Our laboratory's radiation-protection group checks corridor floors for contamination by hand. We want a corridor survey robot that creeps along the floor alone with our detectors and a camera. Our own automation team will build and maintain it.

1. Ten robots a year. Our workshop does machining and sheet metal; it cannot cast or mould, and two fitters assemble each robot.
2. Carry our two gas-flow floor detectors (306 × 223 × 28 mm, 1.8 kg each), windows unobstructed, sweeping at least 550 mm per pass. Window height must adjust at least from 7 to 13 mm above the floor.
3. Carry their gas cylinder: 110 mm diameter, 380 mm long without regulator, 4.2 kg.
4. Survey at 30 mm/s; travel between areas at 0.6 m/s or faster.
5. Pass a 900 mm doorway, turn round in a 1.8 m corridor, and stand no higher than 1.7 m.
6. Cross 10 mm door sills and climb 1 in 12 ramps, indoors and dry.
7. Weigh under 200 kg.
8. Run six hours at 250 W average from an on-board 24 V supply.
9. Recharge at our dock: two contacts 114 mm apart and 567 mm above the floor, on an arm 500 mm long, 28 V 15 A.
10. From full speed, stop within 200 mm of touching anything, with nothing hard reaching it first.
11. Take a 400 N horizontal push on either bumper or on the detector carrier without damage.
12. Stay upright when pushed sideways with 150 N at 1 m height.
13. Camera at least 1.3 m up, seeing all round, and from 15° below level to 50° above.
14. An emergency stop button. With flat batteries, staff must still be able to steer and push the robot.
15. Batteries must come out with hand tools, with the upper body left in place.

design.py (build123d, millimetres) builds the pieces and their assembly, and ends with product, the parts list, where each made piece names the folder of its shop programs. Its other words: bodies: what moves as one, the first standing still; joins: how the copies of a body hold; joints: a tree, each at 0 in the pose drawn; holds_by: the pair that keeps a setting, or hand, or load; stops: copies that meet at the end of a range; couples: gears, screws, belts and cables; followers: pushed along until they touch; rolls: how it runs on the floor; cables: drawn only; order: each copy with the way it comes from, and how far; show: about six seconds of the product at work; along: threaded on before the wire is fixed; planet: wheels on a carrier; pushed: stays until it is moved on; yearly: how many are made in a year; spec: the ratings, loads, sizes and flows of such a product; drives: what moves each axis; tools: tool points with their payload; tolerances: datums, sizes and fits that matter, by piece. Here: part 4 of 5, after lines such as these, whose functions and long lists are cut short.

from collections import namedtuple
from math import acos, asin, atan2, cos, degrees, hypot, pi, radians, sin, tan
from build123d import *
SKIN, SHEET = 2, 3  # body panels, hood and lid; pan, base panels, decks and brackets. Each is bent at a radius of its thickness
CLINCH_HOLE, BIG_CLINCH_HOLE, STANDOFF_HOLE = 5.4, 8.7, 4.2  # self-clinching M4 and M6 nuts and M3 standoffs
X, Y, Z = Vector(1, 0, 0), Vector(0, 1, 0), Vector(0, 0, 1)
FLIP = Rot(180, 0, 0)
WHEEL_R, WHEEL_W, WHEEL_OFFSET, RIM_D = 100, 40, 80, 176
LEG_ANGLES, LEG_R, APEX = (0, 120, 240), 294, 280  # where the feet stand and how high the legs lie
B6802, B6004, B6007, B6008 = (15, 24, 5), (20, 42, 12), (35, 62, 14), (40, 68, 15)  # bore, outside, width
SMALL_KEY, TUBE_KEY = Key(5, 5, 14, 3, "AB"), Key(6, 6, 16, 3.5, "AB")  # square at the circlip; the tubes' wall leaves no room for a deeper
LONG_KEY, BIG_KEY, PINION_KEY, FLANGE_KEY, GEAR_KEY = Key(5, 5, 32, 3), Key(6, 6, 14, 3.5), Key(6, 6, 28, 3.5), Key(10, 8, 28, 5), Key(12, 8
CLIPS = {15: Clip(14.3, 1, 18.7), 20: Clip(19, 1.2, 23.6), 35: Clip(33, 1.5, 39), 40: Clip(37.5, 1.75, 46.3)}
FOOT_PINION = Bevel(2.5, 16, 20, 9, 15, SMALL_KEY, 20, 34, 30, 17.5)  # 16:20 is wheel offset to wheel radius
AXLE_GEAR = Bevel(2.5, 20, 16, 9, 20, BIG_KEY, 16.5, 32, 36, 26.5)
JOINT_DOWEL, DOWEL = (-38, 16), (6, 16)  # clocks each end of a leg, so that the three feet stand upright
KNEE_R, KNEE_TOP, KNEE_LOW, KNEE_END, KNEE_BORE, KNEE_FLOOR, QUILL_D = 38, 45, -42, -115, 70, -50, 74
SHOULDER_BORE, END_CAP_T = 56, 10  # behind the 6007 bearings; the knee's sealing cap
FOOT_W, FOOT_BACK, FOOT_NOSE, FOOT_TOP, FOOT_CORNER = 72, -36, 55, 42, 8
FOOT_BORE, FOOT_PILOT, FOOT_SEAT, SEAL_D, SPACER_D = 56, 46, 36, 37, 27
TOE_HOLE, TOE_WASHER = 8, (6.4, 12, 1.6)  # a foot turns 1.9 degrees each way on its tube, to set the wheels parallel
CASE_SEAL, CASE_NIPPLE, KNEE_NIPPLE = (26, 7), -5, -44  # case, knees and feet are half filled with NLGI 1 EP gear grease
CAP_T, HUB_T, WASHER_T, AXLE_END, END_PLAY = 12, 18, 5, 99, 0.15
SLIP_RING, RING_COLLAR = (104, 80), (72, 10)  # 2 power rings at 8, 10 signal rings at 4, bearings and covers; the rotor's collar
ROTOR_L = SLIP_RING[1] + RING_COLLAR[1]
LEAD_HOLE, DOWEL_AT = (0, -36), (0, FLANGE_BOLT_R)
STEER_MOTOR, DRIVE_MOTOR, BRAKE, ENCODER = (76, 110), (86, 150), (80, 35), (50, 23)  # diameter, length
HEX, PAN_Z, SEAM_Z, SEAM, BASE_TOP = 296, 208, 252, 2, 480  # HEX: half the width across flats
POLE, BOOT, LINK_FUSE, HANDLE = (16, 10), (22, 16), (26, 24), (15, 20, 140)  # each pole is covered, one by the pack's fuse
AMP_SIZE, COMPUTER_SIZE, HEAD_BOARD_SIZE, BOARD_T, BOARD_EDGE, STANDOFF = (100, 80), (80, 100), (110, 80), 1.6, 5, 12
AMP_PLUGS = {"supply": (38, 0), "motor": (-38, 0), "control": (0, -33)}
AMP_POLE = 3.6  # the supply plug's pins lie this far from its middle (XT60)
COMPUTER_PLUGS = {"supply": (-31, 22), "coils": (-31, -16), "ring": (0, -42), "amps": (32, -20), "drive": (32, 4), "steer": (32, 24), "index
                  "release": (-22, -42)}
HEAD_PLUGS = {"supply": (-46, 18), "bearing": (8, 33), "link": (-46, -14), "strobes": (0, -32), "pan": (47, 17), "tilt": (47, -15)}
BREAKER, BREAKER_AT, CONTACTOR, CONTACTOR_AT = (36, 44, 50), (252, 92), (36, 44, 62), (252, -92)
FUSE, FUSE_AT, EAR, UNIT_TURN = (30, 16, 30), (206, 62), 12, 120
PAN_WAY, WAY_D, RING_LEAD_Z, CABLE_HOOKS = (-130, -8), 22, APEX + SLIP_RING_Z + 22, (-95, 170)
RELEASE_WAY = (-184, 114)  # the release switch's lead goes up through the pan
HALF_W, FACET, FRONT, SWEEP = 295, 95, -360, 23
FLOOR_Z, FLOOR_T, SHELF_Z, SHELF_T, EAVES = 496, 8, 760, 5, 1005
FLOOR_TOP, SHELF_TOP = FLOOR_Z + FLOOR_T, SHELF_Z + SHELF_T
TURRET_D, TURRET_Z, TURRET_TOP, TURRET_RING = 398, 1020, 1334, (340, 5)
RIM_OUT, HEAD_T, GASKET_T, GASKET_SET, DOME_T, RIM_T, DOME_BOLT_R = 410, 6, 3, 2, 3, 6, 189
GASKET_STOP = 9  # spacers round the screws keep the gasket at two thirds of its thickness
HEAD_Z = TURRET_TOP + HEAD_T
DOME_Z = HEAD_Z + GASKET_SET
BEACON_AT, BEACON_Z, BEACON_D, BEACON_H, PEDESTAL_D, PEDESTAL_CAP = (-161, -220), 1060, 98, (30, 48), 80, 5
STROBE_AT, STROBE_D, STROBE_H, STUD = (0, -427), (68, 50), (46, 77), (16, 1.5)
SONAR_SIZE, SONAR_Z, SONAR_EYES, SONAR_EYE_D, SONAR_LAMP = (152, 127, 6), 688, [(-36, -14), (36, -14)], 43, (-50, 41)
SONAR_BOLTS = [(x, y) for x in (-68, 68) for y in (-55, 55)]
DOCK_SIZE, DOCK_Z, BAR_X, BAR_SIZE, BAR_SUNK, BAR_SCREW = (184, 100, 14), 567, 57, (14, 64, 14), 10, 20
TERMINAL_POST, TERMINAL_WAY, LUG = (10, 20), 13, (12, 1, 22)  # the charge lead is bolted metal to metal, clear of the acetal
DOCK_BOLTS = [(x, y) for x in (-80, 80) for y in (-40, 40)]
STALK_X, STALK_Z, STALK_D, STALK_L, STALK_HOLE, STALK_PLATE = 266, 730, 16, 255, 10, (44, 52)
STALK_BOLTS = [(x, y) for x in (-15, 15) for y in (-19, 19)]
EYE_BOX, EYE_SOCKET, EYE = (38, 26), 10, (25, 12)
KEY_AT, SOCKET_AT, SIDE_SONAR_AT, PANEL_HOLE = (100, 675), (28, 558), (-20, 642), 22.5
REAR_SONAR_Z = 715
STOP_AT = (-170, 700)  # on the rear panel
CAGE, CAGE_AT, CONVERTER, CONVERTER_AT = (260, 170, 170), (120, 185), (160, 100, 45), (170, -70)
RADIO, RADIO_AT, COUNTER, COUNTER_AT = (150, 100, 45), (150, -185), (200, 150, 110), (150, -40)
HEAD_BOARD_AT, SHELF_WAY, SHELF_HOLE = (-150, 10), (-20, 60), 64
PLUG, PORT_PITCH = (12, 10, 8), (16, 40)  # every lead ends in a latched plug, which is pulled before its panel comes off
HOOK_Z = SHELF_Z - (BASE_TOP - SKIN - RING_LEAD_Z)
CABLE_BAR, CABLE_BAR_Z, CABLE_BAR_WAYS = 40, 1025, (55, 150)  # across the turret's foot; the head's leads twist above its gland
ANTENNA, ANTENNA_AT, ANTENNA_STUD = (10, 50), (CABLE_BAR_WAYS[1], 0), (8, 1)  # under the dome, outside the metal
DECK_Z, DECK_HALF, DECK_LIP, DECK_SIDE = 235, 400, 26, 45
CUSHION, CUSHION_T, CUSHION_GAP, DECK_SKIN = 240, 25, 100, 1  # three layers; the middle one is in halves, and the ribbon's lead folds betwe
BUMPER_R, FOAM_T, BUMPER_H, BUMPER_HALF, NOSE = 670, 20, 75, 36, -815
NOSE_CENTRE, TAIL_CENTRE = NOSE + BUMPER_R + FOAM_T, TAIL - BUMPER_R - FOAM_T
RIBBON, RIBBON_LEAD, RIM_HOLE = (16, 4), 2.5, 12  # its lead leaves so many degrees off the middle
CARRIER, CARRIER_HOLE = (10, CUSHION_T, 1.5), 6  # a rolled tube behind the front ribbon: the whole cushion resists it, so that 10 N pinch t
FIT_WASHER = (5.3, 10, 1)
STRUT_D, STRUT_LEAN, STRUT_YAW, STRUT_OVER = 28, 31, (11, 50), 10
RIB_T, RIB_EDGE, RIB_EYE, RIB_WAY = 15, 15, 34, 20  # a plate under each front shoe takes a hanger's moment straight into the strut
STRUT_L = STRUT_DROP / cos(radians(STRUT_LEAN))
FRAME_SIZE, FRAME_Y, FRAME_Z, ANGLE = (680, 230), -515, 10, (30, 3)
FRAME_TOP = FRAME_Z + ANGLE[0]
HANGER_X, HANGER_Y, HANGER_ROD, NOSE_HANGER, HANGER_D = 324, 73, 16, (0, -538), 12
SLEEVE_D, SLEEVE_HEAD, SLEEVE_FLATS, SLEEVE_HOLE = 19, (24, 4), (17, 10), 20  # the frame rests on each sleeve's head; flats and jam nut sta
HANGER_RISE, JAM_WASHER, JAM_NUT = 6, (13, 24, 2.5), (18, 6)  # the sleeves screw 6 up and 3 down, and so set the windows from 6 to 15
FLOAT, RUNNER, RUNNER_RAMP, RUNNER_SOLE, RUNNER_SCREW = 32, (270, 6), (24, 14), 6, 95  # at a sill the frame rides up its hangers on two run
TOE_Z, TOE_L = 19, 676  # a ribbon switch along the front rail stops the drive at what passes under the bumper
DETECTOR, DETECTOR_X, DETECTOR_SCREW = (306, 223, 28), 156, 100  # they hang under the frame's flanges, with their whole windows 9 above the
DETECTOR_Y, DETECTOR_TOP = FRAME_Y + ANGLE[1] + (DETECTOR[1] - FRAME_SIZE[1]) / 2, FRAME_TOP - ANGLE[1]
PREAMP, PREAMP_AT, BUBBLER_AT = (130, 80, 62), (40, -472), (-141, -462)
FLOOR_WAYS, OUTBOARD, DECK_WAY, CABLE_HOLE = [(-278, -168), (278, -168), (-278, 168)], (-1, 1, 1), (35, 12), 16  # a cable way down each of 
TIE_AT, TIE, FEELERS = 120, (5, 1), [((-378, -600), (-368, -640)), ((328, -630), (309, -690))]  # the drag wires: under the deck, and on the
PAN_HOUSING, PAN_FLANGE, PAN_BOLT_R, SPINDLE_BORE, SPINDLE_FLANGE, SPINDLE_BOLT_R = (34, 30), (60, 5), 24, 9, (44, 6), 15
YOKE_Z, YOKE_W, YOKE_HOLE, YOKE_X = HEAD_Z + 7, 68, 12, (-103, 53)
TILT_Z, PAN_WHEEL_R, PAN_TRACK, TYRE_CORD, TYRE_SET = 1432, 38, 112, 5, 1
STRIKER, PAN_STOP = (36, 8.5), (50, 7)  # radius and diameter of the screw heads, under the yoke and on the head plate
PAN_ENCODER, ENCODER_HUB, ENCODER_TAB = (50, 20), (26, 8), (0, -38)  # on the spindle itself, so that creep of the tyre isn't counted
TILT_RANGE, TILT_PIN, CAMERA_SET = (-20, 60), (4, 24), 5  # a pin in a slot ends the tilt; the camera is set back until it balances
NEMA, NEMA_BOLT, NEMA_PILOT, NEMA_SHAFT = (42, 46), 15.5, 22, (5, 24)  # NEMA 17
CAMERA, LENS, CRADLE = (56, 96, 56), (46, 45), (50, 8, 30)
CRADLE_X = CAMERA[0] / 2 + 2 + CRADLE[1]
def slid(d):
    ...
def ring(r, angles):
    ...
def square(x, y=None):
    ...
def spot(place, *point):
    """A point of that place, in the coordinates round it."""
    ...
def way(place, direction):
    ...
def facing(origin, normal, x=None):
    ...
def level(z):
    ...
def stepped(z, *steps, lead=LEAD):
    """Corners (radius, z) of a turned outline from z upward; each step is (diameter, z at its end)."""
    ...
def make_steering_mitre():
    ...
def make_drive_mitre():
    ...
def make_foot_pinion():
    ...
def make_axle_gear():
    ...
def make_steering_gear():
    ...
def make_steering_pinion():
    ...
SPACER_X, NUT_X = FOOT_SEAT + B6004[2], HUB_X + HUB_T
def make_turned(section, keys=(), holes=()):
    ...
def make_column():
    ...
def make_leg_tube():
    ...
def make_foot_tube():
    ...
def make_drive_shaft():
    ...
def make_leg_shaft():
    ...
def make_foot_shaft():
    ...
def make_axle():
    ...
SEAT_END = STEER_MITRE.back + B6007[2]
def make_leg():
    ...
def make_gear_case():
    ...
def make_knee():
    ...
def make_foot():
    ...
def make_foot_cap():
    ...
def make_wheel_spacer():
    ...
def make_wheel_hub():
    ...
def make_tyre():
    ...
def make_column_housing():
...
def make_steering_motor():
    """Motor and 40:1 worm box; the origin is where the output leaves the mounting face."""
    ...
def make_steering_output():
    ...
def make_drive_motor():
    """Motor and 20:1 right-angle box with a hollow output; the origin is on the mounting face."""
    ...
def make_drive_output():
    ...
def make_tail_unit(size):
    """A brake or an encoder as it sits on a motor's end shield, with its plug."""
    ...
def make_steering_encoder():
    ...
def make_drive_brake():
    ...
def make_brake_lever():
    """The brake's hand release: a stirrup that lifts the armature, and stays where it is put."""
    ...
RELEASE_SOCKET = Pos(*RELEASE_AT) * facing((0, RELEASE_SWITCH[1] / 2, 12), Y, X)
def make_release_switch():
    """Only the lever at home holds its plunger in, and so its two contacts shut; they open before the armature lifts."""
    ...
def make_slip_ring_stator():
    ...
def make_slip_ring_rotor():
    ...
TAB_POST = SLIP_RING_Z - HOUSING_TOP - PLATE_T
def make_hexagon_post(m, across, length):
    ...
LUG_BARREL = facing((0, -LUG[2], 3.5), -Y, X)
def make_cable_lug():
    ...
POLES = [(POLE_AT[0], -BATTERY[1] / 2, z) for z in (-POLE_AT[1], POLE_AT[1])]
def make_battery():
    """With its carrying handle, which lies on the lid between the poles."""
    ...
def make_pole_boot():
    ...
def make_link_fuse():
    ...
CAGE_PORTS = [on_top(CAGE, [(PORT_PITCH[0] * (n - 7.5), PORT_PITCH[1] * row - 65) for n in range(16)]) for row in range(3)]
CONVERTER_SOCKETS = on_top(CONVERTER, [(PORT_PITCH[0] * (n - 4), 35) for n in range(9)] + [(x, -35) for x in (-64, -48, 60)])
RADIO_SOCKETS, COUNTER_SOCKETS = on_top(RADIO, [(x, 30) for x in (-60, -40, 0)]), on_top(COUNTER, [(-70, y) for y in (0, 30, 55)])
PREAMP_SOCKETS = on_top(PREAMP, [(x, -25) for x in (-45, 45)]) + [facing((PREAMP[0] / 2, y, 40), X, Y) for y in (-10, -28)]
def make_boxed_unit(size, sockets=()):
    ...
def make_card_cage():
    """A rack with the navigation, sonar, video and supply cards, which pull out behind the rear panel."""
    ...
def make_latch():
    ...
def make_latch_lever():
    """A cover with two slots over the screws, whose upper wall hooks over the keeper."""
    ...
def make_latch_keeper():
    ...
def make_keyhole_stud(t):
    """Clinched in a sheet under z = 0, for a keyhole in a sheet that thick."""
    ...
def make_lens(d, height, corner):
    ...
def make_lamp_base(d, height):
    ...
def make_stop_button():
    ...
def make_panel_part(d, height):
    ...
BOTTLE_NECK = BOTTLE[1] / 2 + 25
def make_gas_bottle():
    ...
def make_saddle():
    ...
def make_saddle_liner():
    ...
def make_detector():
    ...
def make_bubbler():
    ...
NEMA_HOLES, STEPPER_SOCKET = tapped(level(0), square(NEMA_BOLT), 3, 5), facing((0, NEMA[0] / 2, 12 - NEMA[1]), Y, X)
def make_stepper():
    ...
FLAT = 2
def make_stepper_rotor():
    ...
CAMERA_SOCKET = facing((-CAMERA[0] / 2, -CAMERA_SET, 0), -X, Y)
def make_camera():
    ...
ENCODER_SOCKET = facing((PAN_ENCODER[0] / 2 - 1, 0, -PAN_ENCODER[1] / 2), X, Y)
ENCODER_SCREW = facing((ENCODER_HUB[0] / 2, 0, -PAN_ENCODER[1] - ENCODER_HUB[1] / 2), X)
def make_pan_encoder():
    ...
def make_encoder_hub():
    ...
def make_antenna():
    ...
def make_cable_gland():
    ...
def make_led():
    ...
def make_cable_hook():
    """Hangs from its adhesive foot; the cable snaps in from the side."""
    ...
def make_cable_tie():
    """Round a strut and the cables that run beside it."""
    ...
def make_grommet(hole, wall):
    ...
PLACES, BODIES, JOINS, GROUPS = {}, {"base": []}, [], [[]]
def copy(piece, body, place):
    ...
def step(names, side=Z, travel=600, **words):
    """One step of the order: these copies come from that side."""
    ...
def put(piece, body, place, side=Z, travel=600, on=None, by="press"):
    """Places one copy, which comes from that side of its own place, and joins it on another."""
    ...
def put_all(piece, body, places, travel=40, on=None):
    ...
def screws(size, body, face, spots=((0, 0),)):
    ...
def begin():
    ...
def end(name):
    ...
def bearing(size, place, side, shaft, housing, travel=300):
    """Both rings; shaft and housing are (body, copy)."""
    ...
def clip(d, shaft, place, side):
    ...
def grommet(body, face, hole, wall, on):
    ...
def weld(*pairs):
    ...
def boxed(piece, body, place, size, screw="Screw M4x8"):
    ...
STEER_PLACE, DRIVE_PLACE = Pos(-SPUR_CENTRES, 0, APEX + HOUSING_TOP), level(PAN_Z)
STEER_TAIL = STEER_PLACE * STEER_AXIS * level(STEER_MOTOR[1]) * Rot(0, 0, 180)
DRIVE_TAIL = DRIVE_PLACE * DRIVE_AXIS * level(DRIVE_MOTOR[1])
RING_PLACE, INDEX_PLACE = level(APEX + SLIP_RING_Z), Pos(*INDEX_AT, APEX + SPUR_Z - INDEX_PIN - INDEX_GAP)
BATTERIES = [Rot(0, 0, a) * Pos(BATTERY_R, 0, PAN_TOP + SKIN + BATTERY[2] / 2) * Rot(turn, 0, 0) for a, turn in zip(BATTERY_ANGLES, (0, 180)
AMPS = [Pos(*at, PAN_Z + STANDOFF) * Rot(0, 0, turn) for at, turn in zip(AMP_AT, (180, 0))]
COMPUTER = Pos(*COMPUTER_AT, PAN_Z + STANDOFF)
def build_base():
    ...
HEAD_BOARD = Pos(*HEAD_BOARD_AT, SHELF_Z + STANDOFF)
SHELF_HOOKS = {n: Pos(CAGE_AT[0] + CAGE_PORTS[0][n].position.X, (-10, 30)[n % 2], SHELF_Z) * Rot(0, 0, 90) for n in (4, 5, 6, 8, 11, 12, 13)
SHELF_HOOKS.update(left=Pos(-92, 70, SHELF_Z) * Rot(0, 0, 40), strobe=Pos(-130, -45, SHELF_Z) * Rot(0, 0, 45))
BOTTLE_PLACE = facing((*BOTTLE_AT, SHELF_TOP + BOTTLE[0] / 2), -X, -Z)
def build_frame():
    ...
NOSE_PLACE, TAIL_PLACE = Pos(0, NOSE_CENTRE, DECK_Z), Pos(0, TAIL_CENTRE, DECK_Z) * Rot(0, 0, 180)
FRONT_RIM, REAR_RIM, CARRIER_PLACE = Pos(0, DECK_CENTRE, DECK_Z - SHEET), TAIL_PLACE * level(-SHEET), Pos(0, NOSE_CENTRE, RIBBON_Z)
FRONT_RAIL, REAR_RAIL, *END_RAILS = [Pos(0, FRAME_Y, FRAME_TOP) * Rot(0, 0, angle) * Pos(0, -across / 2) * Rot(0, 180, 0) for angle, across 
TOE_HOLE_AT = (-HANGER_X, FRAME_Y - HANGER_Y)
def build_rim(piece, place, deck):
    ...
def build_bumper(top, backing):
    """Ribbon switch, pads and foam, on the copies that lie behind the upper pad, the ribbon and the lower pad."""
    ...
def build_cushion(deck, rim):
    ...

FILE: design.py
def build_low_frame():
    begin()
    frame = "low frame"
    long = [put("Front rail", frame, FRONT_RAIL, -Z), put("Rear rail", frame, REAR_RAIL, -Z)]
    ends = [put("End rail", frame, place, -Z) for place in END_RAILS]
    weld(*[(a, b) for a in long for b in ends])
    put("Lead bush", frame, FRONT_RAIL * TOE_WAY * level(-ANGLE[1]) * FLIP, travel=6, on=long[0], by="glue")
    grommet(frame, Pos(*TOE_HOLE_AT, FRAME_TOP), SLEEVE_HOLE, ANGLE[1], ends[1])
    for side in (-1, 1):
        face = facing((side * FRAME_SIZE[0] / 2, FRAME_Y, 0), X * side, Y * side)
        put("Runner", frame, face)
        screws("Button screw M5x16", frame, face * level(RUNNER[1]), RUNNER_SCREWS)
        put_all("Lock nut M5", frame, [face * Pos(*at, -ANGLE[1]) * FLIP for at in RUNNER_SCREWS])
    step([copy("Detector", frame, Pos(x, DETECTOR_Y, DETECTOR_TOP - DETECTOR[2])) for x in (-DETECTOR_X, DETECTOR_X)], -Z)
    screws("Button screw M4x10", frame, FRONT_RAIL * RAIL_FACE, RAIL_SCREWS)
    screws("Button screw M4x10", frame, REAR_RAIL * FLIP, [(x, -RAIL_GAUGE) for x, _ in RAIL_SCREWS])
    put("Toe switch", frame, FRONT_RAIL * RAIL_FACE * Pos(0, FRAME_TOP - TOE_Z), on=long[0], by="glue")
    boxed("Preamplifier", frame, Pos(*PREAMP_AT, DETECTOR_TOP), PREAMP)
    put("Bubbler", frame, Pos(*BUBBLER_AT, DETECTOR_TOP))
    step(end(frame), -Z)


def hang_low_frame():
    """Each sleeve is turned by its flats until the windows stand right, and held while its nut is jammed: both from the side, with the robot on its wheels."""
    seats = [Pos(*at, z) for at, z in zip(HANGERS, SLEEVE_SEATS)]
    for piece, z in (("Thin nut M12", SLEEVE_TOP + JAM_WASHER[2]), ("Washer M12", SLEEVE_TOP)):
        step([copy(piece, "body", seat * level(z)) for seat in seats], -Z, 50)
    sleeves = [copy("Hanger sleeve", "body", seat * Rot(0, 0, turn)) for seat, turn in zip(seats, (0, 0, 90))]
    step(sleeves[2:], -Z, 40)
    build_low_frame()
    step(sleeves[:2], -Z, 60)
    bracket = Pos(0, BRACKET_Y, DETECTOR_TOP)
    step([copy("Nose bracket", "low frame", bracket)], path=[[0, -32, 0], [0, 0, 10], [0, -200, 0]])
    screws("Screw M4x10", "low frame", bracket * level(SHEET), BRACKET_BOLTS)


def build_decks():
    begin()
    deck = put("Deck", "body", level(DECK_Z) * Rot(0, 180, 0))
    rim = build_rim("Deck rim", FRONT_RIM, deck)
    for at in DECK_WAYS[:2]:
        grommet("body", Pos(*at, DECK_Z), CABLE_HOLE, SHEET, deck)
    build_cushion(deck, rim)
    strobe = Pos(*STROBE_AT, DECK_Z)
    step([copy("Strobe base", "body", strobe), copy("Strobe lens", "body", strobe * level(STROBE_H[0]))])
    put("Thin nut M16", "body", strobe * level(-SHEET) * FLIP)
    step(end("front deck"), path=[[0, 0, -5], [0, -600, 0]])
    for shoe, side in zip(SHOES[:2], OUTBOARD):
        step([copy("Deck rib", "body", shoe * level(-SHEET - RIB_T / 2) * Rot(0, 180 * (side < 0), 0))], -Z, 100)
        screws("Screw M6x25", "body", shoe * level(-SHEET - RIB_T) * FLIP, SHOE_BOLTS)
    step([copy(piece, "body", Pos(*at)) for piece, at in zip(("Hanger", "Hanger", "Nose hanger"), HANGERS)], -Z)
    screws("Button screw M6x12", "body", level(DECK_Z), HANGERS)
    begin()
    deck = put("Rear deck", "body", level(DECK_Z - SHEET))
    rim = build_rim("Bumper rim", REAR_RIM, deck)
    grommet("body", Pos(*DECK_WAYS[2], DECK_Z), CABLE_HOLE, SHEET, deck)
    build_bumper(TAIL_PLACE, [rim] * 3)
    step(end("rear deck"), path=[[0, 0, -5], [0, 600, 0]])
    for shoe in SHOES[2:]:
        screws("Button screw M6x10", "body", shoe * level(-SHEET) * FLIP, SHOE_BOLTS)
    hang_low_frame()
    for k, (clevis, side) in enumerate(zip(CLEVISES, OUTBOARD), 1):
        tie = copy("Cable tie", "body", clevis * STRUT_AXIS * level(TIE_AT) * Rot(0, 0, 180 * (side < 0)))
        step([tie], in_place="tied")
        JOINS.append([tie, f"Strut-{k}", "tie"])


def panel_part(piece, face):
    put(piece, "body", face)
    put("Panel nut", "body", face * level(-SKIN) * FLIP)


LUGS = [DOCK_FACE * Pos(*at, DOCK_FLOOR - TERMINAL_POST[1]) * FLIP for at in BARS]
STALKS = [facing(spot(face, 0, 0, SHEET), -Y, X * sx) for face, sx in zip(STALK_FACES, (-1, 1))]
EYE_PLACES = [stalk * level(STALK_L - EYE_SOCKET) * Rot(0, 0, 45) for stalk in STALKS]


def build_panels():
    begin()
    panel = put("Front panel", "body", Location())
    for face in STALK_FACES:
        grommet("body", face * level(-SKIN) * FLIP, STALK_HOLE, SKIN, panel)
    plate = put("Sonar plate", "body", SONAR_FACE)
    screws("Screw M4x8", "body", SONAR_FACE * level(-SKIN) * FLIP, SONAR_BOLTS)
    for at in SONAR_EYES:
        put("Sonar transducer", "body", SONAR_FACE * Pos(*at, SONAR_SIZE[2] - 1), on=plate, by="glue")
    put("Pilot lamp", "body", SONAR_FACE * Pos(*SONAR_LAMP, -1), -Z, on=plate, by="glue")
    put("Dock block", "body", DOCK_FACE)
    screws("Screw M4x10", "body", DOCK_FACE * level(-SKIN) * FLIP, DOCK_BOLTS)
    put_all("Charging bar", "body", [DOCK_FACE * Pos(*at, DOCK_FLOOR) for at in BARS])
    screws("Screw M5x12", "body", DOCK_FACE * FLIP, BAR_SCREWS)
    for piece, z in (("Terminal post", -TERMINAL_POST[1]), ("Cable lug", 0), ("Spring washer", LUG[1]), ("Screw M6x10", LUG[1] + TOE_WASHER[2])):
        put_all(piece, "body", [lug * level(z) for lug in LUGS])
    step(end("front"), -Y)
    for k, (face, stalk, eye) in enumerate(zip(STALK_FACES, STALKS, EYE_PLACES), 1):
        begin()
        weld((put("Stalk plate", "body", face), put("Stalk", "body", stalk)))
        step(end(f"stalk {k}"), way(face, Z))
        screws("Button screw M4x12", "body", face * level(SHEET), STALK_BOLTS)
        head = put("Sonar head", "body", eye, on=f"Stalk-{k}", by="glue")
        put("Corner transducer", "body", eye * level(EYE_BOX[1] - EYE[1]), on=head, by="glue")
    for name, piece, side, parts in (("left side", "Left panel", -X, [("Wall sonar", LEFT_SONAR)]),
                                     ("right side", "Right panel", X, [("Key switch", KEY_FACE), ("Service socket", SOCKET_FACE), ("Wall sonar", RIGHT_SONAR)]),
                                     ("back", "Rear panel", Y, [("Stop button", STOP_FACE), ("Wall sonar", REAR_SONAR)])):
        begin()
        put(piece, "body", Location())
        for part, face in parts:
            panel_part(part, face)
        step(end(name), side)
    put_all("Button screw M4x10", "body", [s for y in (-SCREW_OUT, -SCREW_IN, SCREW_IN, SCREW_OUT) for s in side_screws(y)], 14)


def build_hood():
    begin()
    wall, back = put("Hood wall", "body", Location()), put("Hood back", "body", Location())
    shoulder, turret = put("Shoulder", "body", Location()), put("Turret", "body", level(TURRET_Z))
    bar = put("Cable bar", "body", level(CABLE_BAR_Z))
    inner = put("Turret ring", "body", level(TURRET_TOP - TURRET_RING[1]))
    pedestal = put("Pedestal", "body", Pos(PEDESTAL_FOOT) * Rot(0, 0, 90 - SWEEP))
    cap = put("Pedestal cap", "body", Pos(*BEACON_AT, BEACON_Z - PEDESTAL_CAP))
    weld((back, wall), (shoulder, wall), (shoulder, back), (turret, shoulder), (bar, turret), (inner, turret), (pedestal, shoulder), (cap, pedestal))
    grommet("body", facing(PEDESTAL_FOOT, roof_plane(1).z_dir) * level(-SKIN) * FLIP, CABLE_HOLE, SKIN, shoulder)
    for x in CABLE_BAR_WAYS:
        grommet("body", Pos(x, 0, CABLE_BAR_Z + SHEET), CABLE_HOLE, SHEET, bar)
    put("Cable gland", "body", level(CABLE_BAR_Z + SHEET))
    put("Thin nut M16", "body", level(CABLE_BAR_Z) * FLIP)
    put_all("Clinch nut M4", "body", [DOOR_FACE * Pos(*s, -SKIN) * FLIP for s in DOOR_BOLTS], 10, back)
    step(end("hood"))
    put_all("Button screw M4x10", "body", HOOD_SCREWS, 14)
    put("Hood door", "body", DOOR_FACE)
    screws("Button screw M4x8", "body", DOOR_FACE * level(SKIN), DOOR_BOLTS)
    beacon = Pos(*BEACON_AT, BEACON_Z)
    step([copy("Beacon base", "body", beacon), copy("Beacon lens", "body", beacon * level(BEACON_H[0]))])


CAMERA_PLACE, ENCODER_PLACE = Pos(0, CAMERA_SET, TILT_Z), level(TURRET_TOP + ENCODER_TOP)


def build_head():
    under = level(TURRET_TOP)
    begin()
    housing, spindle = ("body", put("Pan housing", "body", under)), ("pan", "Pan spindle-1")
    bearing(6802, under * level(PAN_SEATS[1]), Z, spindle, housing)
    put("Head plate", "body", under)
    screws("Screw M4x10", "body", under * level(-PAN_FLANGE[1]) * FLIP, [(x, -y) for x, y in PAN_BOLTS])
    put("Antenna", "body", Pos(*ANTENNA_AT, HEAD_Z))
    put("Tab post", "body", under * Pos(*ENCODER_TAB) * FLIP)
    stops = screws("Screw M4x8", "body", level(HEAD_Z), PAN_STOPS)
    put("Stop ring", "stop ring", level(HEAD_Z))
    begin()
    put("Pan spindle", "pan", under)
    grommet("pan", level(YOKE_Z + SHEET), YOKE_HOLE, SHEET, put("Yoke", "pan", Location()))
    screws("Screw M4x8", "pan", level(YOKE_Z + SHEET), SPINDLE_BOLTS)
    striker = put("Screw M5x12", "pan", Pos(STRIKER[0], 0, YOKE_Z) * FLIP)
    put("Lock nut M5", "pan", Pos(STRIKER[0], 0, YOKE_Z + SHEET))
    step([copy("Stepper", "pan", PAN_MOTOR), copy("Stepper rotor", "pan wheel", PAN_MOTOR)], path=[[32, 0, 0], [0, 100, 0]])
    screws("Screw M3x6", "pan", PAN_MOTOR * level(SHEET), square(NEMA_BOLT))
    put("Pan wheel", "pan wheel", PAN_MOTOR)
    put("Set screw M3x6", "pan wheel", PAN_MOTOR * PAN_WHEEL_SCREW * level(FLAT + 6 - 9))
    put("Pan tyre", "pan wheel", PAN_MOTOR * level(PAN_WHEEL_Z), on="Pan wheel-1", by="snap")
    step([copy("Stepper", "pan", TILT_MOTOR), copy("Stepper rotor", "tilt", TILT_MOTOR)], X)
    screws("Screw M3x6", "pan", TILT_MOTOR * level(SHEET), square(NEMA_BOLT))
    begin()
    cradle = Pos(CRADLE_X, 0, TILT_Z - CRADLE_AXIS) * Rot(0, 0, 90)
    put("Tilt pin", "tilt", facing((CRADLE_X + PIN_REACH - TILT_PIN[1], 0, TILT_Z - TILT_PIN_R), X), on=put("Cradle", "tilt", cradle))
    put("Camera", "tilt", CAMERA_PLACE)
    put("Camera screw", "tilt", CAMERA_PLACE * level(-CRADLE_AXIS) * FLIP)
    step(end("camera"), path=[[-12, 0, 0], [0, -30, 0], [0, 0, 200]])
    put("Set screw M3x6", "tilt", Pos(CRADLE_X - CRADLE[1] / 2, 0, TILT_Z + FLAT + 6))
    step(end("platform"))
    bearing(6802, under * level(PAN_SEATS[0]), -Z, spindle, housing)
    clip(15, spindle, under * level(PAN_SEATS[0] - CLIPS[15].t), -Z)
    step([copy("Pan encoder", "body", ENCODER_PLACE), copy("Encoder hub", "pan", ENCODER_PLACE)], -Z)
    put("Screw M4x8", "body", ENCODER_PLACE * Pos(*ENCODER_TAB) * FLIP)
    put("Set screw M3x6", "pan", ENCODER_PLACE * ENCODER_SCREW * level((slid(15) - ENCODER_HUB[0]) / 2 + 6))
    step(end("head"))
    put("Dome gasket", "body", level(HEAD_Z))
    put_all("Gasket stop", "body", [Pos(*p, HEAD_Z) for p in DOME_BOLTS])
    put("Dome", "body", level(DOME_Z))
    put("Dome rim", "body", level(DOME_Z + DOME_T))
    screws("Button screw M4x25", "body", level(DOME_Z + DOME_T + RIM_T), DOME_BOLTS)
    return striker, stops


CENTRE_GEARS, LEG_GEARS = build_base()
build_frame()
build_decks()
build_panels()
build_hood()
STRIKER_SCREW, STOP_SCREWS = build_head()


# ================================================================ cables
CABLES = []
TRUNK = [(190, -8), (112, -12), (66, -56), (15, -88), (-70, -110)]  # between column and battery


def cable(d, *stretches, finish="black rubber"):
    """Straight runs, each stretch as (body, points), with a bend of 3.5 diameters at every corner."""
    bodies, points = zip(*[(body, Vector(p)) for body, line in stretches for p in line])
    runs = [(b - a).normalized() for a, b in zip(points, points[1:])]
    through = [(bodies[0], points[0], runs[0])]
    for body, corner, before, after in zip(bodies[1:], points[1:], runs, runs[1:]):
        back = 3.5 * d * tan(radians(before.get_angle(after)) / 2)
        through += [(body, corner - before * back, before), (body, corner + after * back, after)][:2 if back > 0.01 else 1]
    through.append((bodies[-1], points[-1], runs[-1]))
    CABLES.append({"d": d, "finish": finish, "through": [[body, [round(v, 2) for v in p], [round(v, 4) for v in run]] for body, p, run in through]})


def rise(place, at, z):
    """From a terminal that faces up, to that height."""
    p = spot(place, *at)
    return [p, Vector(p.X, p.Y, z)]


def leave(face, length, at=(0, 0), depth=0):
    """From a terminal straight out along that face's normal."""
    return [spot(face, *at, depth), spot(face, *at, depth + length)]


def at_level(z, spots):
    return [(x, y, z) for x, y in spots]


def link(body, d, start, *rest, **words):
    """The last stretch is given from its terminal outward, like the first."""
    cable(d, (body, [*start, *[p for line in rest[:-1] for p in line], *rest[-1][::-1]]), **words)


def wire_base():
    breaker, contactor, fuse = BREAKER_PLACE * level(BREAKER[2]), CONTACTOR_PLACE * level(CONTACTOR[2]), FUSE_PLACE * level(FUSE[2])
    amps, computer = [place * level(BOARD_T) for place in AMPS], COMPUTER * level(BOARD_T)
    (plus, _), (other, minus) = [[leave(place * facing(pole, -Y), 26, depth=POLE[1]) for pole in POLES] for place in BATTERIES]
    upper = leave(BATTERIES[0] * facing(POLES[1], -Y), 16, depth=LINK_FUSE[1])
    plug = lambda name, z, x=0, y=0: rise(computer, Vector(*COMPUTER_PLUGS[name]) + (x, y), z)
    trunk = lambda z: at_level(z, TRUNK)
    link("base", 7, upper, other, finish="red rubber")
    link("base", 7, plus, [plus[1] + way(BREAKER_PLACE, -X) * (spot(BREAKER_PLACE.inverse(), *plus[1]).X - BREAKER[0] / 2)], finish="red rubber")
    link("base", 7, minus, [(minus[1].X, minus[1].Y, 385)], rise(breaker, (9, -11), 385))
    link("base", 7, rise(breaker, (-9, -11), 345), rise(contactor, (-9, 11), 345), finish="red rubber")
    link("base", 5, rise(contactor, (0, 18), 300), rise(contactor, (0, -18), 300), finish="red rubber")  # joins its two poles in series
    link("base", 7, rise(breaker, (9, 11), 405), leave(facing((SLIP_RING[0] / 2, 0, RING_LEAD_Z), X), 150))
    feeds, returns = (contactor, (11, -11), (6, -11), 343.5, -1, "red rubber"), (breaker, (0, 3), (0, -3), 348, 1, "black rubber")
    for source, first, second, z, side, finish in (feeds, returns):
        pole, drop = Vector(*AMP_PLUGS["supply"]) + (0, side * AMP_POLE), (-112 - 6 * side, -112)
        link("base", 4, rise(source, first, z), trunk(z), rise(amps[0], pole, z), finish=finish)
        link("base", 4, rise(source, second, z + 10), trunk(z + 10), [(*drop, z + 10), (*drop, z - 54)], rise(amps[1], pole, z - 54), finish=finish)
    link("base", 5, rise(breaker, (-9, 11), 300), rise(fuse, (8, 0), 300))
    link("base", 5, rise(fuse, (-8, 0), 366), trunk(366), [(-200, -90, 366)], plug("supply", 366))
    link("base", 4, rise(contactor, (-9, -11), 374), trunk(374), plug("coils", 374, y=-2.5))
    link("base", 3, leave(INDEX_PLACE * FLIP, 25.5, depth=36), trunk(337.5)[2:], [(-215, -75, 337.5)], plug("index", 337.5))
    link("base", 5, leave(facing((-SLIP_RING[0] / 2, 0, RING_LEAD_Z), -X), 60), plug("ring", RING_LEAD_Z))
    for amp, z, y in zip(amps, (272, 280), (-5, 5)):
        link("base", 4, rise(amp, AMP_PLUGS["control"], z), plug("amps", z, y=y))
    link("base", 7, leave(STEER_PLACE * STEER_AXIS * facing((-46, 0, 30), -X), 30), [(-209, 66, 295)], rise(amps[1], AMP_PLUGS["motor"], 265))
    link("base", 4, leave(STEER_TAIL * facing((ENCODER[0] / 2 + 8, 0, ENCODER[1] / 2), X), 25), [(-230, 80, 348)], plug("steer", 348))
    hole = lambda x, y, *heights: [(PAN_WAY[0] + x, PAN_WAY[1] + y, z) for z in heights]
    terminal = spot(DRIVE_PLACE * DRIVE_AXIS, 47.5, 0, 58)
    link("base", 7, rise(amps[0], AMP_PLUGS["motor"], 268), hole(4, 0, 268, terminal.Z), [terminal])
    link("base", 4, plug("coils", 296, y=2.5), hole(-4, -5, 296, 186), leave(DRIVE_TAIL * facing((BRAKE[0] / 2 + 8, 0, BRAKE[1] / 2), X), 24))
    link("base", 4, plug("drive", 262), hole(-5, 2, 262, 192), leave(DRIVE_TAIL * facing((ENCODER[0] / 2 + 8, 0, BRAKE[1] + ENCODER[1] / 2), X), 28))
    link("base", 4, plug("release", 252), [(*RELEASE_WAY, 252), (*RELEASE_WAY, PAN_Z - 9)], leave(DRIVE_TAIL * RELEASE_SOCKET, 7, depth=PLUG[2]))


def down_strut(k, shift, z):
    """From above a hole in the floor, outboard of a strut and through its deck, to that height."""
    clevis, side, (x, y) = CLEVISES[k], OUTBOARD[k], FLOOR_WAYS[k]
    beside = way(clevis, X) * (side * shift)
    behind_nuts = [spot(clevis, 18 * side, 50, -9), spot(clevis, 26 * side, 24, -9), *[spot(clevis * STRUT_AXIS, 26 * side, -15, along) for along in (10, 42)]]
    line = [(x, y, FLOOR_Z - 9), *behind_nuts, *[spot(clevis * STRUT_AXIS, (STRUT_D / 2 + 5) * side, 0, along) for along in (85, STRUT_L - 50)],
            *[(*DECK_WAYS[k], h) for h in (DECK_Z + 18, z)]]
    return [Vector(p) + beside for p in [(x, y, 640 - 6 * shift), *line]]


def plugged(face, z):
    """From a plug that faces up, to that height."""
    return rise(face, (0, 0, PLUG[2]), z)

def wire_body():
    cage, converter, head = Pos(*CAGE_AT, FLOOR_TOP), Pos(*CONVERTER_AT, FLOOR_TOP), HEAD_BOARD * level(BOARD_T)
    port = lambda n, z, row=0: plugged(cage * CAGE_PORTS[row][n], z)
    terminal = lambda n, z: plugged(converter * CONVERTER_SOCKETS[n], z)
    radio = lambda n, z: plugged(Pos(*RADIO_AT, SHELF_TOP) * RADIO_SOCKETS[n], z)
    counter = lambda n, z: plugged(Pos(*COUNTER_AT, SHELF_TOP) * COUNTER_SOCKETS[n], z)
    plug = lambda name, z, x=0: rise(head, Vector(*HEAD_PLUGS[name]) + (x, 0), z)
    shelf = lambda n, *heights: [Vector(*SHELF_WAY, z) + ring(22, [36 * n])[0] for z in heights]
    rotor = lambda x, z: rise(RING_PLACE, (x, LEAD_HOLE[1] + 3, ROTOR_L), z)
    inward = lambda face, depth, length=30: leave(face * FLIP, length, depth=depth)
    hung = lambda n, y: port(n, HOOK_Z) + [Vector(SHELF_HOOKS[n].position.X, y, HOOK_Z)]
    hooked = lambda name: [spot(SHELF_HOOKS[name], x, 0, HOOK_Z - SHELF_Z) for x in (30, -30)]
    link("body", 7, rotor(3, 590), terminal(0, 590))
    link("body", 5, rotor(-3.5, 700), port(3, 700))
    link("body", 5, terminal(6, 705), port(14, 705))
    link("body", 4, terminal(8, KEY_AT[1] - 3), inward(level(-3) * KEY_FACE, 34, 18))
    link("body", 3, port(15, 712, 1), inward(level(4) * KEY_FACE, 34, 12))
    for n, lug, finish in zip((9, 10), LUGS, ("black rubber", "red rubber")):
        link("body", 5, terminal(n, DOCK_Z + 45), leave(lug * LUG_BARREL, 45 - LUG[2]), finish=finish)
    link("body", 4, port(0, STOP_AT[1], 1), inward(STOP_FACE, 42))
    link("body", 4, port(15, 700), [(232, SOCKET_AT[0], 700)], inward(SOCKET_FACE, 34, 29))
    for n, at, depth in ((5, SONAR_LAMP, 1), (6, SONAR_EYES[0], 7), (8, SONAR_EYES[1], 7)):
        link("body", 3, hung(n, -200), inward(SONAR_FACE * Pos(*at), depth, 50))
    for n, face, eye in zip((4, 12), STALK_FACES, EYE_PLACES):
        link("body", 3, hung(n, -100), [spot(eye, 0, 0, EYE_BOX[1] - EYE[1]), *inward(face, -SHEET, 50)])
    link("body", 3, hung(11, -50), inward(RIGHT_SONAR, 34, 60))
    link("body", 3, port(1, HOOK_Z, 1), hooked("left"), inward(LEFT_SONAR, 34, 60))
    link("body", 3, port(2, REAR_SONAR_Z, 2), inward(REAR_SONAR, 34, 20))
    fold = [(-30, NOSE_CENTRE + CUSHION / 2 - BUMPER_R, RIBBON_Z)]  # bowed between the cores, so that it folds as the cushion gives
    through_rim = leave(FRONT_RIM * RIM_WAY * FLIP, 80, depth=-30)[::-1]
    link("body", 3, hung(13, -100), down_strut(1, -3.3, RIBBON_Z), through_rim, fold, leave(CARRIER_PLACE * RIBBON_WAY * FLIP, 40))
    link("body", 3, port(0, 715, 2), [(-220, 168, 715)], down_strut(2, 0, RIBBON_Z), leave(REAR_RIM * RIM_WAY * FLIP, 40))
    link("body", 4, terminal(2, 640), shelf(5, 640, 830), plug("supply", 830))
    link("body", 4, terminal(3, 650), shelf(7, 650, 885), radio(1, 885))
    link("body", 4, terminal(4, 660), shelf(9, 660, 905), counter(1, 905))
    link("body", 4, port(0, 706), shelf(4, 706, 840), plug("link", 840))
    link("body", 4, port(1, 742), shelf(3, 742, 930), radio(0, 930))
    link("body", 4, port(7, 742), shelf(0, 742, 905), counter(2, 905))
    link("body", 3, plug("strobes", 880, -2.5), leave(Pos(*BEACON_AT, BEACON_Z) * FLIP, 100, depth=14))
    link("body", 3, plug("strobes", 820, 2.5), shelf(6, 820, HOOK_Z), hooked("strobe"), [(-220, -130, 690)], down_strut(0, -3.4, 180),
         leave(Pos(*STROBE_AT, DECK_Z) * FLIP, 41, depth=14))
    link("body", 5, radio(2, 960), leave(Pos(*ANTENNA_AT, HEAD_Z) * FLIP, HEAD_Z - 972, depth=12))  # 50 ohm coaxial
    encoder = leave(ENCODER_PLACE * ENCODER_SOCKET, CABLE_BAR_WAYS[0] - ENCODER_SOCKET.position.X - PLUG[2], depth=PLUG[2])
    link("body", 3, plug("bearing", 950), [(CABLE_BAR_WAYS[0], 0, 975)], encoder)
    # What goes on to the low frame hangs in a bight, so that the frame can rise.
    frame, top = "low frame", level(DETECTOR_TOP)
    preamp = [Pos(*PREAMP_AT, DETECTOR_TOP) * face for face in PREAMP_SOCKETS]
    for start, shift, face in ((counter(0, 915) + shelf(8, 915, 680) + [(FLOOR_WAYS[1][0] - 2, -110, 680)], 0, preamp[2]), (terminal(11, 620), 3.3, preamp[3])):
        cable(3, ("body", start + down_strut(1, shift, 150)), (frame, [(250 + 6 * shift, face.position.Y, 90), *leave(face, 60, depth=PLUG[2])[::-1]]))
    for face, x in zip(preamp, (-270, 253)):
        link(frame, 3, plugged(face, 120), rise(top, (x, FRAME_Y - 20), 120), finish="red rubber")  # under the cushion, even with the frame up
    toe = [(*TOE_HOLE_AT, 80), (*TOE_HOLE_AT, TOE_Z), (FRONT_RAIL * TOE_WAY).position]
    cable(3, ("body", port(2, 720, 1) + [(-20, 140, 720), (-200, 120, 700), (-270, -60, 620)] + down_strut(0, 3.8, 120)), (frame, toe))
    gas = {"finish": "#3a3038 rubber"}
    supply = rise(BOTTLE_PLACE, (-45, 0, BOTTLE_NECK + 20), 895) + shelf(2, 895, 670) + [(FLOOR_WAYS[0][0], 10, 670)] + down_strut(0, 0.2, 140)
    cable(4, ("body", supply), (frame, rise(top, (-285, FRAME_Y), 98)[::-1]), **gas)
    link(frame, 4, rise(top, (-40, FRAME_Y - 70), 72), rise(top, (40, FRAME_Y - 70), 72), **gas)
    link(frame, 4, rise(top, (285, BUBBLER_AT[1]), 150), rise(top, (*BUBBLER_AT, 90), 150), **gas)
    for (corner, tip), hanger in zip(FEELERS, HANGERS):  # they drain static from the hangers to the floor
        top, corner = Vector(*hanger, 150), Vector(*corner, 150)
        link("body", 2.5, [top + (corner - top).normalized() * HANGER_ROD / 2, corner], [(*tip, 1.3)], finish="red rubber")
    # Three cables share the spindle's bore, and twist over their free length above the turret's gland.
    z = YOKE_Z + SHEET + 9
    ends = [(plug("pan", 900), [("pan", [(-20, 55, z), *leave(PAN_MOTOR * STEPPER_SOCKET, 28, depth=PLUG[2])[::-1]])]),
            (plug("tilt", 910), [("pan", [(32, 55, z), (87, 55, z), *leave(TILT_MOTOR * STEPPER_SOCKET, 26, depth=PLUG[2])[::-1]])]),
            (port(2, 735) + shelf(1, 735, 920), [("pan", [(-50, 18, z), (-50, 0, TILT_Z)]), ("tilt", [spot(CAMERA_PLACE * CAMERA_SOCKET, 0, 0, PLUG[2])])])]
    for (x, y), (start, rest) in zip(ring(2, (260, 20, 140)), ends):
        cable(3, ("body", [*start, (x, y, start[-1].Z + 70), (x, y, CABLE_BAR_Z + 30)]), ("pan", [(x, y, TURRET_TOP + SPINDLE_END - 10), (x, y, z)]), *rest)


wire_base()
wire_body()


def copies(name, piece):
    return [place * piece for place in PLACES[name]]


if __name__ == "__main__":
    assembly = Compound(children=[
        *copies("Pan", make_pan()),  # Pan
        *copies("Battery tray", make_battery_tray()),  # Battery tray
        *copies("Clinch nut M4", make_sleeve(-0.9, 4, (CLINCH_HOLE, 0), (7.9, 2))),  # Clinch nut M4
        *copies("Clinch nut M6", make_sleeve(-0.9, 6, (BIG_CLINCH_HOLE, 0), (11, 4))),  # Clinch nut M6
        *copies("Standoff M3x12", make_sleeve(0, 3, (STANDOFF_HOLE, STANDOFF))),  # Standoff M3x12
        *copies("Grommet 22x3", make_grommet(22, 3)),  # Grommet 22x3
        *copies("Gear case", make_gear_case()),  # Gear case
        *copies("Shaft seal", make_sleeve(0, slid(15), CASE_SEAL)),  # Shaft seal
        *copies("Grease nipple", make_grease_nipple()),  # Grease nipple
        *copies("Column housing", make_column_housing()),  # Column housing
        *copies("Bearing 6008 inner", make_inner_ring(B6008)),  # Bearing 6008 inner
        *copies("Bearing 6008 outer", make_outer_ring(B6008)),  # Bearing 6008 outer
        *copies("Column", make_column()),  # Column
        *copies("Bearing 6007 inner", make_inner_ring(B6007)),  # Bearing 6007 inner
        *copies("Bearing 6007 outer", make_outer_ring(B6007)),  # Bearing 6007 outer
        *copies("Key 6x14", make_key(BIG_KEY)),  # Key 6x14
        *copies("Key 6x16", make_key(TUBE_KEY)),  # Key 6x16
        *copies("Key 6x28", make_key(PINION_KEY)),  # Key 6x28
        *copies("Key 10x28", make_key(FLANGE_KEY)),  # Key 10x28
        *copies("Key 12x28", make_key(GEAR_KEY)),  # Key 12x28
        *copies("Steering mitre", make_steering_mitre()),  # Steering mitre
        *copies("Circlip 35", make_circlip(35)),  # Circlip 35
        *copies("Drive shaft", make_drive_shaft()),  # Drive shaft
        *copies("Bearing 6802 inner", make_inner_ring(B6802)),  # Bearing 6802 inner
        *copies("Bearing 6802 outer", make_outer_ring(B6802)),  # Bearing 6802 outer
        *copies("Circlip 15", make_circlip(15)),  # Circlip 15
        *copies("Circlip 20", make_circlip(20)),  # Circlip 20
        *copies("Key 5x14", make_key(SMALL_KEY)),  # Key 5x14
        *copies("Drive mitre", make_drive_mitre()),  # Drive mitre
        *copies("Leg", make_leg()),  # Leg
        *copies("Leg tube", make_leg_tube()),  # Leg tube
        *copies("Leg shaft", make_leg_shaft()),  # Leg shaft
        *copies("Screw M6x25", make_screw(6, 25)),  # Screw M6x25
        *copies("Screw M6x30", make_screw(6, 30)),  # Screw M6x30
        *copies("Knee", make_knee()),  # Knee
        *copies("Foot", make_foot()),  # Foot
        *copies("Bearing 6004 inner", make_inner_ring(B6004)),  # Bearing 6004 inner
        *copies("Bearing 6004 outer", make_outer_ring(B6004)),  # Bearing 6004 outer
        *copies("Lip seal", make_sleeve(0, SPACER_D, (SEAL_D, FOOT_NOSE - SPACER_X))),  # Lip seal
        *copies("Axle", make_axle()),  # Axle
        *copies("Axle gear", make_axle_gear()),  # Axle gear
        *copies("Foot cap", make_foot_cap()),  # Foot cap
        *copies("Screw M5x20", make_screw(5, 20)),  # Screw M5x20
        *copies("Wheel spacer", make_wheel_spacer()),  # Wheel spacer
        *copies("Wheel hub", make_wheel_hub()),  # Wheel hub
        *copies("Tyre", make_tyre()),  # Tyre
        *copies("Hub washer", make_sleeve(0, 13, (35, WASHER_T))),  # Hub washer
        *copies("Lock nut M12", make_nut(12, 18, 10.8, 14.4)),  # Lock nut M12
        *copies("Foot tube", make_foot_tube()),  # Foot tube
        *copies("Foot shaft", make_foot_shaft()),  # Foot shaft
        *copies("Foot pinion", make_foot_pinion()),  # Foot pinion
        *copies("Washer M6", make_sleeve(0, TOE_WASHER[0], TOE_WASHER[1:])),  # Washer M6
        *copies("Bolt M6x20", make_bolt(6, 20, 10, 4)),  # Bolt M6x20
        *copies("End cap", make_turned((stepped(0, (KNEE_BORE, END_CAP_T)), []))),  # End cap
        *copies("Amplifier", make_amplifier()),  # Amplifier
        *copies("Button screw M3x6", make_screw(3, 6, button=True)),  # Button screw M3x6
        *copies("Drive computer", make_drive_computer()),  # Drive computer
        *copies("Breaker", make_boxed_unit(BREAKER)),  # Breaker
        *copies("Screw M4x8", make_screw(4, 8)),  # Screw M4x8
        *copies("Contactor", make_boxed_unit(CONTACTOR)),  # Contactor
        *copies("Fuse holder", make_boxed_unit(FUSE)),  # Fuse holder
        *copies("Key 5x32", make_key(LONG_KEY)),  # Key 5x32
        *copies("Drive motor", make_drive_motor()),  # Drive motor
        *copies("Drive output", make_drive_output()),  # Drive output
        *copies("Drive brake", make_drive_brake()),  # Drive brake
        *copies("Brake lever", make_brake_lever()),  # Brake lever
        *copies("Release switch", make_release_switch()),  # Release switch
        *copies("Drive encoder", make_tail_unit(ENCODER)),  # Drive encoder
        *copies("Screw M6x100", make_screw(6, 100)),  # Screw M6x100
        *copies("Steering plate", make_steering_plate()),  # Steering plate
        *copies("Steering motor", make_steering_motor()),  # Steering motor
        *copies("Steering output", make_steering_output()),  # Steering output
        *copies("Steering encoder", make_steering_encoder()),  # Steering encoder
        *copies("Screw M6x16", make_screw(6, 16)),  # Screw M6x16
        *copies("Index sensor", make_sleeve(-36, 0, (8, 0))),  # Index sensor
        *copies("Thin nut M8", make_nut(8, 13, 4)),  # Thin nut M8
        *copies("Tab post", make_hexagon_post(4, 7, TAB_POST)),  # Tab post
        *copies("Screw M8x90", make_screw(8, 90)),  # Screw M8x90
        *copies("Steering pinion", make_steering_pinion()),  # Steering pinion
        *copies("Steering gear", make_steering_gear()),  # Steering gear
        *copies("Dowel", make_turned((stepped(0, DOWEL), []))),  # Dowel
        *copies("Circlip 40", make_circlip(40)),  # Circlip 40
        *copies("Slip ring stator", make_slip_ring_stator()),  # Slip ring stator
        *copies("Slip ring rotor", make_slip_ring_rotor()),  # Slip ring rotor
        *copies("Set screw M4x12", make_set_screw(4, 12)),  # Set screw M4x12
        *copies("Battery", make_battery()),  # Battery
        *copies("Pole boot", make_pole_boot()),  # Pole boot
        *copies("Link fuse", make_link_fuse()),  # Link fuse
        *copies("Battery strap", make_battery_strap()),  # Battery strap
        *copies("Battery pad", make_battery_pad()),  # Battery pad
        *copies("Battery buffer", make_battery_buffer()),  # Battery buffer
        *copies("Battery gate", make_battery_gate()),  # Battery gate
        *copies("Cover tab", make_cover_tab()),  # Cover tab
        *copies("Button screw M4x10", make_screw(4, 10, button=True)),  # Button screw M4x10
        *copies("Cover panel", make_cover_panel()),  # Cover panel
        *copies("Latch panel", make_latch_panel()),  # Latch panel
        *copies("Latch", make_latch()),  # Latch
        *copies("Latch lever", make_latch_lever()),  # Latch lever
        *copies("Latch keeper", make_latch_keeper()),  # Latch keeper
        *copies("Keyhole stud 2", make_keyhole_stud(SKIN)),  # Keyhole stud 2
        *copies("Keyhole stud 3", make_keyhole_stud(SHEET)),  # Keyhole stud 3
        *copies("Button screw M4x8", make_screw(4, 8, button=True)),  # Button screw M4x8
        *copies("Hasp", make_hasp()),  # Hasp
        *copies("Cover lid", make_cover_lid()),  # Cover lid
        *copies("Cable hook", make_cable_hook()),  # Cable hook
        *copies("Body flange", make_body_flange()),  # Body flange
        *copies("Shaft nut", make_shaft_nut()),  # Shaft nut
        *copies("Floor", make_floor()),  # Floor
        *copies("Grommet 16x8", make_grommet(16, 8)),  # Grommet 16x8
        *copies("Post", make_post()),  # Post
        *copies("Screw M6x20", make_screw(6, 20)),  # Screw M6x20
        *copies("Button screw M6x20", make_screw(6, 20, button=True)),  # Button screw M6x20
        *copies("Clevis", make_clevis()),  # Clevis
        *copies("Screw M8x20", make_screw(8, 20)),  # Screw M8x20
        *copies("Card cage", make_card_cage()),  # Card cage
        *copies("Converter", make_boxed_unit(CONVERTER, CONVERTER_SOCKETS)),  # Converter
        *copies("Shelf", make_shelf()),  # Shelf
        *copies("Grommet 64x5", make_grommet(64, 5)),  # Grommet 64x5
        *copies("Hood block", make_hood_block()),  # Hood block
        *copies("Bottle stop", make_bottle_stop()),  # Bottle stop
        *copies("Stalk block", make_stalk_block()),  # Stalk block
        *copies("Head board", make_head_board()),  # Head board
        *copies("Radio", make_boxed_unit(RADIO, RADIO_SOCKETS)),  # Radio
        *copies("Counter", make_boxed_unit(COUNTER, COUNTER_SOCKETS)),  # Counter
        *copies("Gas bottle", make_gas_bottle()),  # Gas bottle
        *copies("Saddle clamp", make_saddle()),  # Saddle clamp
        *copies("Saddle liner", make_saddle_liner()),  # Saddle liner
        *copies("Strut", make_strut()),  # Strut
        *copies("Shoe", make_shoe()),  # Shoe
        *copies("Shoulder screw", make_shoulder_screw()),  # Shoulder screw
        *copies("Washer M5", make_sleeve(0, FIT_WASHER[0], FIT_WASHER[1:])),  # Washer M5
        *copies("Deck", make_deck()),  # Deck
        *copies("Deck rib", make_deck_rib()),  # Deck rib
        *copies("Deck rim", make_bumper_rim()),  # Deck rim
        *copies("Bumper cushion", make_bumper_cushion()),  # Bumper cushion
        *copies("Bumper core", make_bumper_core()),  # Bumper core
        *copies("Ribbon carrier", make_ribbon_carrier()),  # Ribbon carrier
        *copies("Carrier bush", make_sleeve(-CARRIER[0], CARRIER_HOLE - 2, (CARRIER_HOLE - 0.1, 0), (CARRIER_HOLE + 3, 1.5))),  # Carrier bush
        *copies("Deck skin", make_deck_skin()),  # Deck skin
        *copies("Bumper rim", make_bumper_rim()),  # Bumper rim
        *copies("Lead bush", make_sleeve(-SHEET, RIM_HOLE - 4, (RIM_HOLE - 0.2, 0), (RIM_HOLE + 3, 1.5))),  # Lead bush
        *copies("Grommet 16x3", make_grommet(16, 3)),  # Grommet 16x3
        *copies("Ribbon switch", make_band(BUMPER_R, RIBBON[1], RIBBON[0], BUMPER_HALF)),  # Ribbon switch
        *copies("Toe switch", make_plate((TOE_L, *RIBBON), 1)),  # Toe switch
        *copies("Bumper pad", make_bumper_pad()),  # Bumper pad
        *copies("Bumper foam", make_bumper_foam()),  # Bumper foam
        *copies("Strobe base", make_lamp_base(STROBE_D[0], STROBE_H[0])),  # Strobe base
        *copies("Strobe lens", make_lens(STROBE_D[1], STROBE_H[1], 8)),  # Strobe lens
        *copies("Thin nut M16", make_nut(16, 24, 8)),  # Thin nut M16
        *copies("Hanger", make_hanger()),  # Hanger
        *copies("Button screw M6x12", make_screw(6, 12, button=True)),  # Button screw M6x12
        *copies("Nose hanger", make_nose_hanger()),  # Nose hanger
        *copies("Thin nut M12", make_nut(HANGER_D, *JAM_NUT)),  # Thin nut M12
        *copies("Washer M12", make_sleeve(0, JAM_WASHER[0], JAM_WASHER[1:])),  # Washer M12
        *copies("Hanger sleeve", make_hanger_sleeve()),  # Hanger sleeve
        *copies("Nose bracket", make_nose_bracket()),  # Nose bracket
        *copies("Grommet 20x3", make_grommet(20, 3)),  # Grommet 20x3
        *copies("Front rail", make_front_rail()),  # Front rail
        *copies("Rear rail", make_rear_rail()),  # Rear rail
        *copies("End rail", make_end_rail()),  # End rail
        *copies("Runner", make_runner()),  # Runner
        *copies("Button screw M5x16", make_screw(5, 16, button=True)),  # Button screw M5x16
        *copies("Lock nut M5", make_nut(5, 8, 4.7, 6.2)),  # Lock nut M5
        *copies("Detector", make_detector()),  # Detector
        *copies("Preamplifier", make_boxed_unit(PREAMP, PREAMP_SOCKETS)),  # Preamplifier
        *copies("Bubbler", make_bubbler()),  # Bubbler
        *copies("Rear deck", make_rear_deck()),  # Rear deck
        *copies("Button screw M6x10", make_screw(6, 10, button=True)),  # Button screw M6x10
        *copies("Cable tie", make_cable_tie()),  # Cable tie
        *copies("Front panel", make_front_panel()),  # Front panel
        *copies("Grommet 10x2", make_grommet(10, 2)),  # Grommet 10x2
        *copies("Sonar plate", make_sonar_plate()),  # Sonar plate
        *copies("Sonar transducer", make_sleeve(-12, 0, (SONAR_EYE_D, 0))),  # Sonar transducer
        *copies("Pilot lamp", make_led()),  # Pilot lamp
        *copies("Dock block", make_dock_block()),  # Dock block
        *copies("Screw M4x10", make_screw(4, 10)),  # Screw M4x10
        *copies("Charging bar", make_charging_bar()),  # Charging bar
        *copies("Screw M5x12", make_screw(5, 12)),  # Screw M5x12
        *copies("Terminal post", make_hexagon_post(6, *TERMINAL_POST)),  # Terminal post
        *copies("Cable lug", make_cable_lug()),  # Cable lug
        *copies("Spring washer", make_sleeve(0, 6.1, (11.8, TOE_WASHER[2]))),  # Spring washer
        *copies("Screw M6x10", make_screw(6, 10)),  # Screw M6x10
        *copies("Stalk plate", make_stalk_plate()),  # Stalk plate
        *copies("Stalk", make_stalk()),  # Stalk
        *copies("Button screw M4x12", make_screw(4, 12, button=True)),  # Button screw M4x12
        *copies("Sonar head", make_sonar_head()),  # Sonar head
        *copies("Corner transducer", make_sleeve(0, 0, EYE)),  # Corner transducer
        *copies("Left panel", make_left_panel()),  # Left panel
        *copies("Wall sonar", make_panel_part(29, 5)),  # Wall sonar
        *copies("Right panel", make_right_panel()),  # Right panel
        *copies("Key switch", make_panel_part(29, 6)),  # Key switch
        *copies("Panel nut", make_nut(22, 27, 5)),  # Panel nut
        *copies("Service socket", make_panel_part(36, 18)),  # Service socket
        *copies("Rear panel", make_rear_panel()),  # Rear panel
        *copies("Stop button", make_stop_button()),  # Stop button
        *copies("Hood wall", make_hood_wall()),  # Hood wall
        *copies("Hood back", make_hood_back()),  # Hood back
        *copies("Shoulder", make_shoulder()),  # Shoulder
        *copies("Turret", make_turret()),  # Turret
        *copies("Cable bar", make_cable_bar()),  # Cable bar
        *copies("Cable gland", make_cable_gland()),  # Cable gland
        *copies("Turret ring", make_turret_ring()),  # Turret ring
        *copies("Pedestal", make_pedestal()),  # Pedestal
        *copies("Pedestal cap", make_pedestal_cap()),  # Pedestal cap
        *copies("Grommet 16x2", make_grommet(16, 2)),  # Grommet 16x2
        *copies("Hood door", make_hood_door()),  # Hood door
        *copies("Beacon base", make_lamp_base(BEACON_D, BEACON_H[0])),  # Beacon base
        *copies("Beacon lens", make_lens(BEACON_D - 5, BEACON_H[1], 8)),  # Beacon lens
        *copies("Pan housing", make_pan_housing()),  # Pan housing
        *copies("Head plate", make_head_plate()),  # Head plate
        *copies("Antenna", make_antenna()),  # Antenna
        *copies("Stop ring", make_stop_ring()),  # Stop ring
        *copies("Pan spindle", make_pan_spindle()),  # Pan spindle
        *copies("Yoke", make_yoke()),  # Yoke
        *copies("Grommet 12x3", make_grommet(12, 3)),  # Grommet 12x3
        *copies("Stepper", make_stepper()),  # Stepper
        *copies("Stepper rotor", make_stepper_rotor()),  # Stepper rotor
        *copies("Screw M3x6", make_screw(3, 6)),  # Screw M3x6
        *copies("Pan wheel", make_pan_wheel()),  # Pan wheel
        *copies("Set screw M3x6", make_set_screw(3, 6)),  # Set screw M3x6
        *copies("Pan tyre", make_o_ring()),  # Pan tyre
        *copies("Cradle", make_cradle()),  # Cradle
        *copies("Tilt pin", make_turned((stepped(0, TILT_PIN, lead=0.4), []))),  # Tilt pin
        *copies("Camera", make_camera()),  # Camera
        *copies("Camera screw", make_screw(6.35, 14)),  # Camera screw
        *copies("Pan encoder", make_pan_encoder()),  # Pan encoder
        *copies("Encoder hub", make_encoder_hub()),  # Encoder hub
        *copies("Dome gasket", make_dome_gasket()),  # Dome gasket
        *copies("Gasket stop", make_sleeve(0, 4.3, (GASKET_STOP, GASKET_SET))),  # Gasket stop
        *copies("Dome", make_dome()),  # Dome
        *copies("Dome rim", make_dome_rim()),  # Dome rim
        *copies("Button screw M4x25", make_screw(4, 25, button=True)),  # Button screw M4x25
    ])


def made(material, finish, *names, **words):
    return {name: {"folder": name.lower().replace(" ", "_"), "material": material, "finish": finish, **words} for name in names}


def bought(what, grams, finish="steel", threads=(), **words):
    return {"bought": what, "grams": grams, "finish": finish, **({"threads": list(threads)} if threads else {}), **words}


def thread(male, d, pitch, start, stop):
    return {"male": male, "d": d, "pitch": pitch, "from": [0, 0, start], "to": [0, 0, stop]}


def threads_of(holes):
    return [{"male": False, "d": h.tap, "pitch": h.pitch, "from": list(h.at), "to": list(h.at + h.along * h.thread)} for h in holes]


def hinge(name, on, moves, at, axis, **words):
    return {"name": name, "type": "hinge", "on": on, "moves": moves, "at": list(at), "axis": list(axis), **words}


def leg_joints(n, angle):
    out, foot = Vector(*ring(1, [angle])[0]), Vector(*ring(LEG_R, [angle])[0])
    return [hinge(f"leg tube {n}", "base", f"leg tube {n}", foot / 2 + Z * APEX, out),
            hinge(f"leg shaft {n}", f"leg tube {n}", f"leg shaft {n}", foot / 2 + Z * APEX, out),
            hinge(f"foot {n}", "base", f"foot {n}", foot + Z * (APEX - SEAT_END), Z),
            hinge(f"foot shaft {n}", f"foot {n}", f"foot shaft {n}", foot + Z * (APEX - SEAT_END), Z),
            hinge(f"wheel {n}", f"foot {n}", f"wheel {n}", foot + Z * WHEEL_R + X * FOOT_SEAT, X)]


def leg_couples(n, inner, outer, knee):
    pairs = [(f"leg tube {n}", "steer", -1, inner[0], CENTRE_GEARS[0]), (f"foot {n}", f"leg tube {n}", -1, knee[0], outer[0]),
             (f"leg shaft {n}", "drive", -1, inner[1], CENTRE_GEARS[1]), (f"foot shaft {n}", f"leg shaft {n}", -1, knee[1], outer[1]),
             (f"wheel {n}", f"foot shaft {n}", FOOT_PINION.teeth / AXLE_GEAR.teeth, f"Axle gear-{n}", f"Foot pinion-{n}")]
    return [{"follows": follows, "drive": drive, "ratio": ratio, "between": between} for follows, drive, ratio, *between in pairs]

BAR, PLATE, WHITE, BLACK = "aluminium 6061-T6", "aluminium 5052-H32", "white paint", "black paint"
STEER_UNIT = "24 V 150 W 1800 rpm DC motor with 40:1 worm gearbox, 500-line encoder and a square on its tail shaft"
DRIVE_UNIT = ("24 V 300 W 1800 rpm DC motor with 20:1 hollow-bore right-angle gearbox, 24 V 1.3 Nm power-off brake with hand release and its "
              "two-pole monitoring switch, and 500-line encoder")
RING_UNIT = f"through-bore slip ring 40 x {SLIP_RING[0]} x {ROTOR_L} long, 2 x 30 A and 10 signal ways"
RIBBON_UNIT = f"ribbon safety switch {RIBBON[0]} x {RIBBON[1]}, four-wire, closing at 10 N, 24 V 1 A"
STEPPER_UNIT = "NEMA 17 stepper motor 12 V 0.4 Nm 1 A with index encoder"
ENCODER_UNIT = "hollow-shaft encoder 5 V, 1000 lines with index, bore 15"
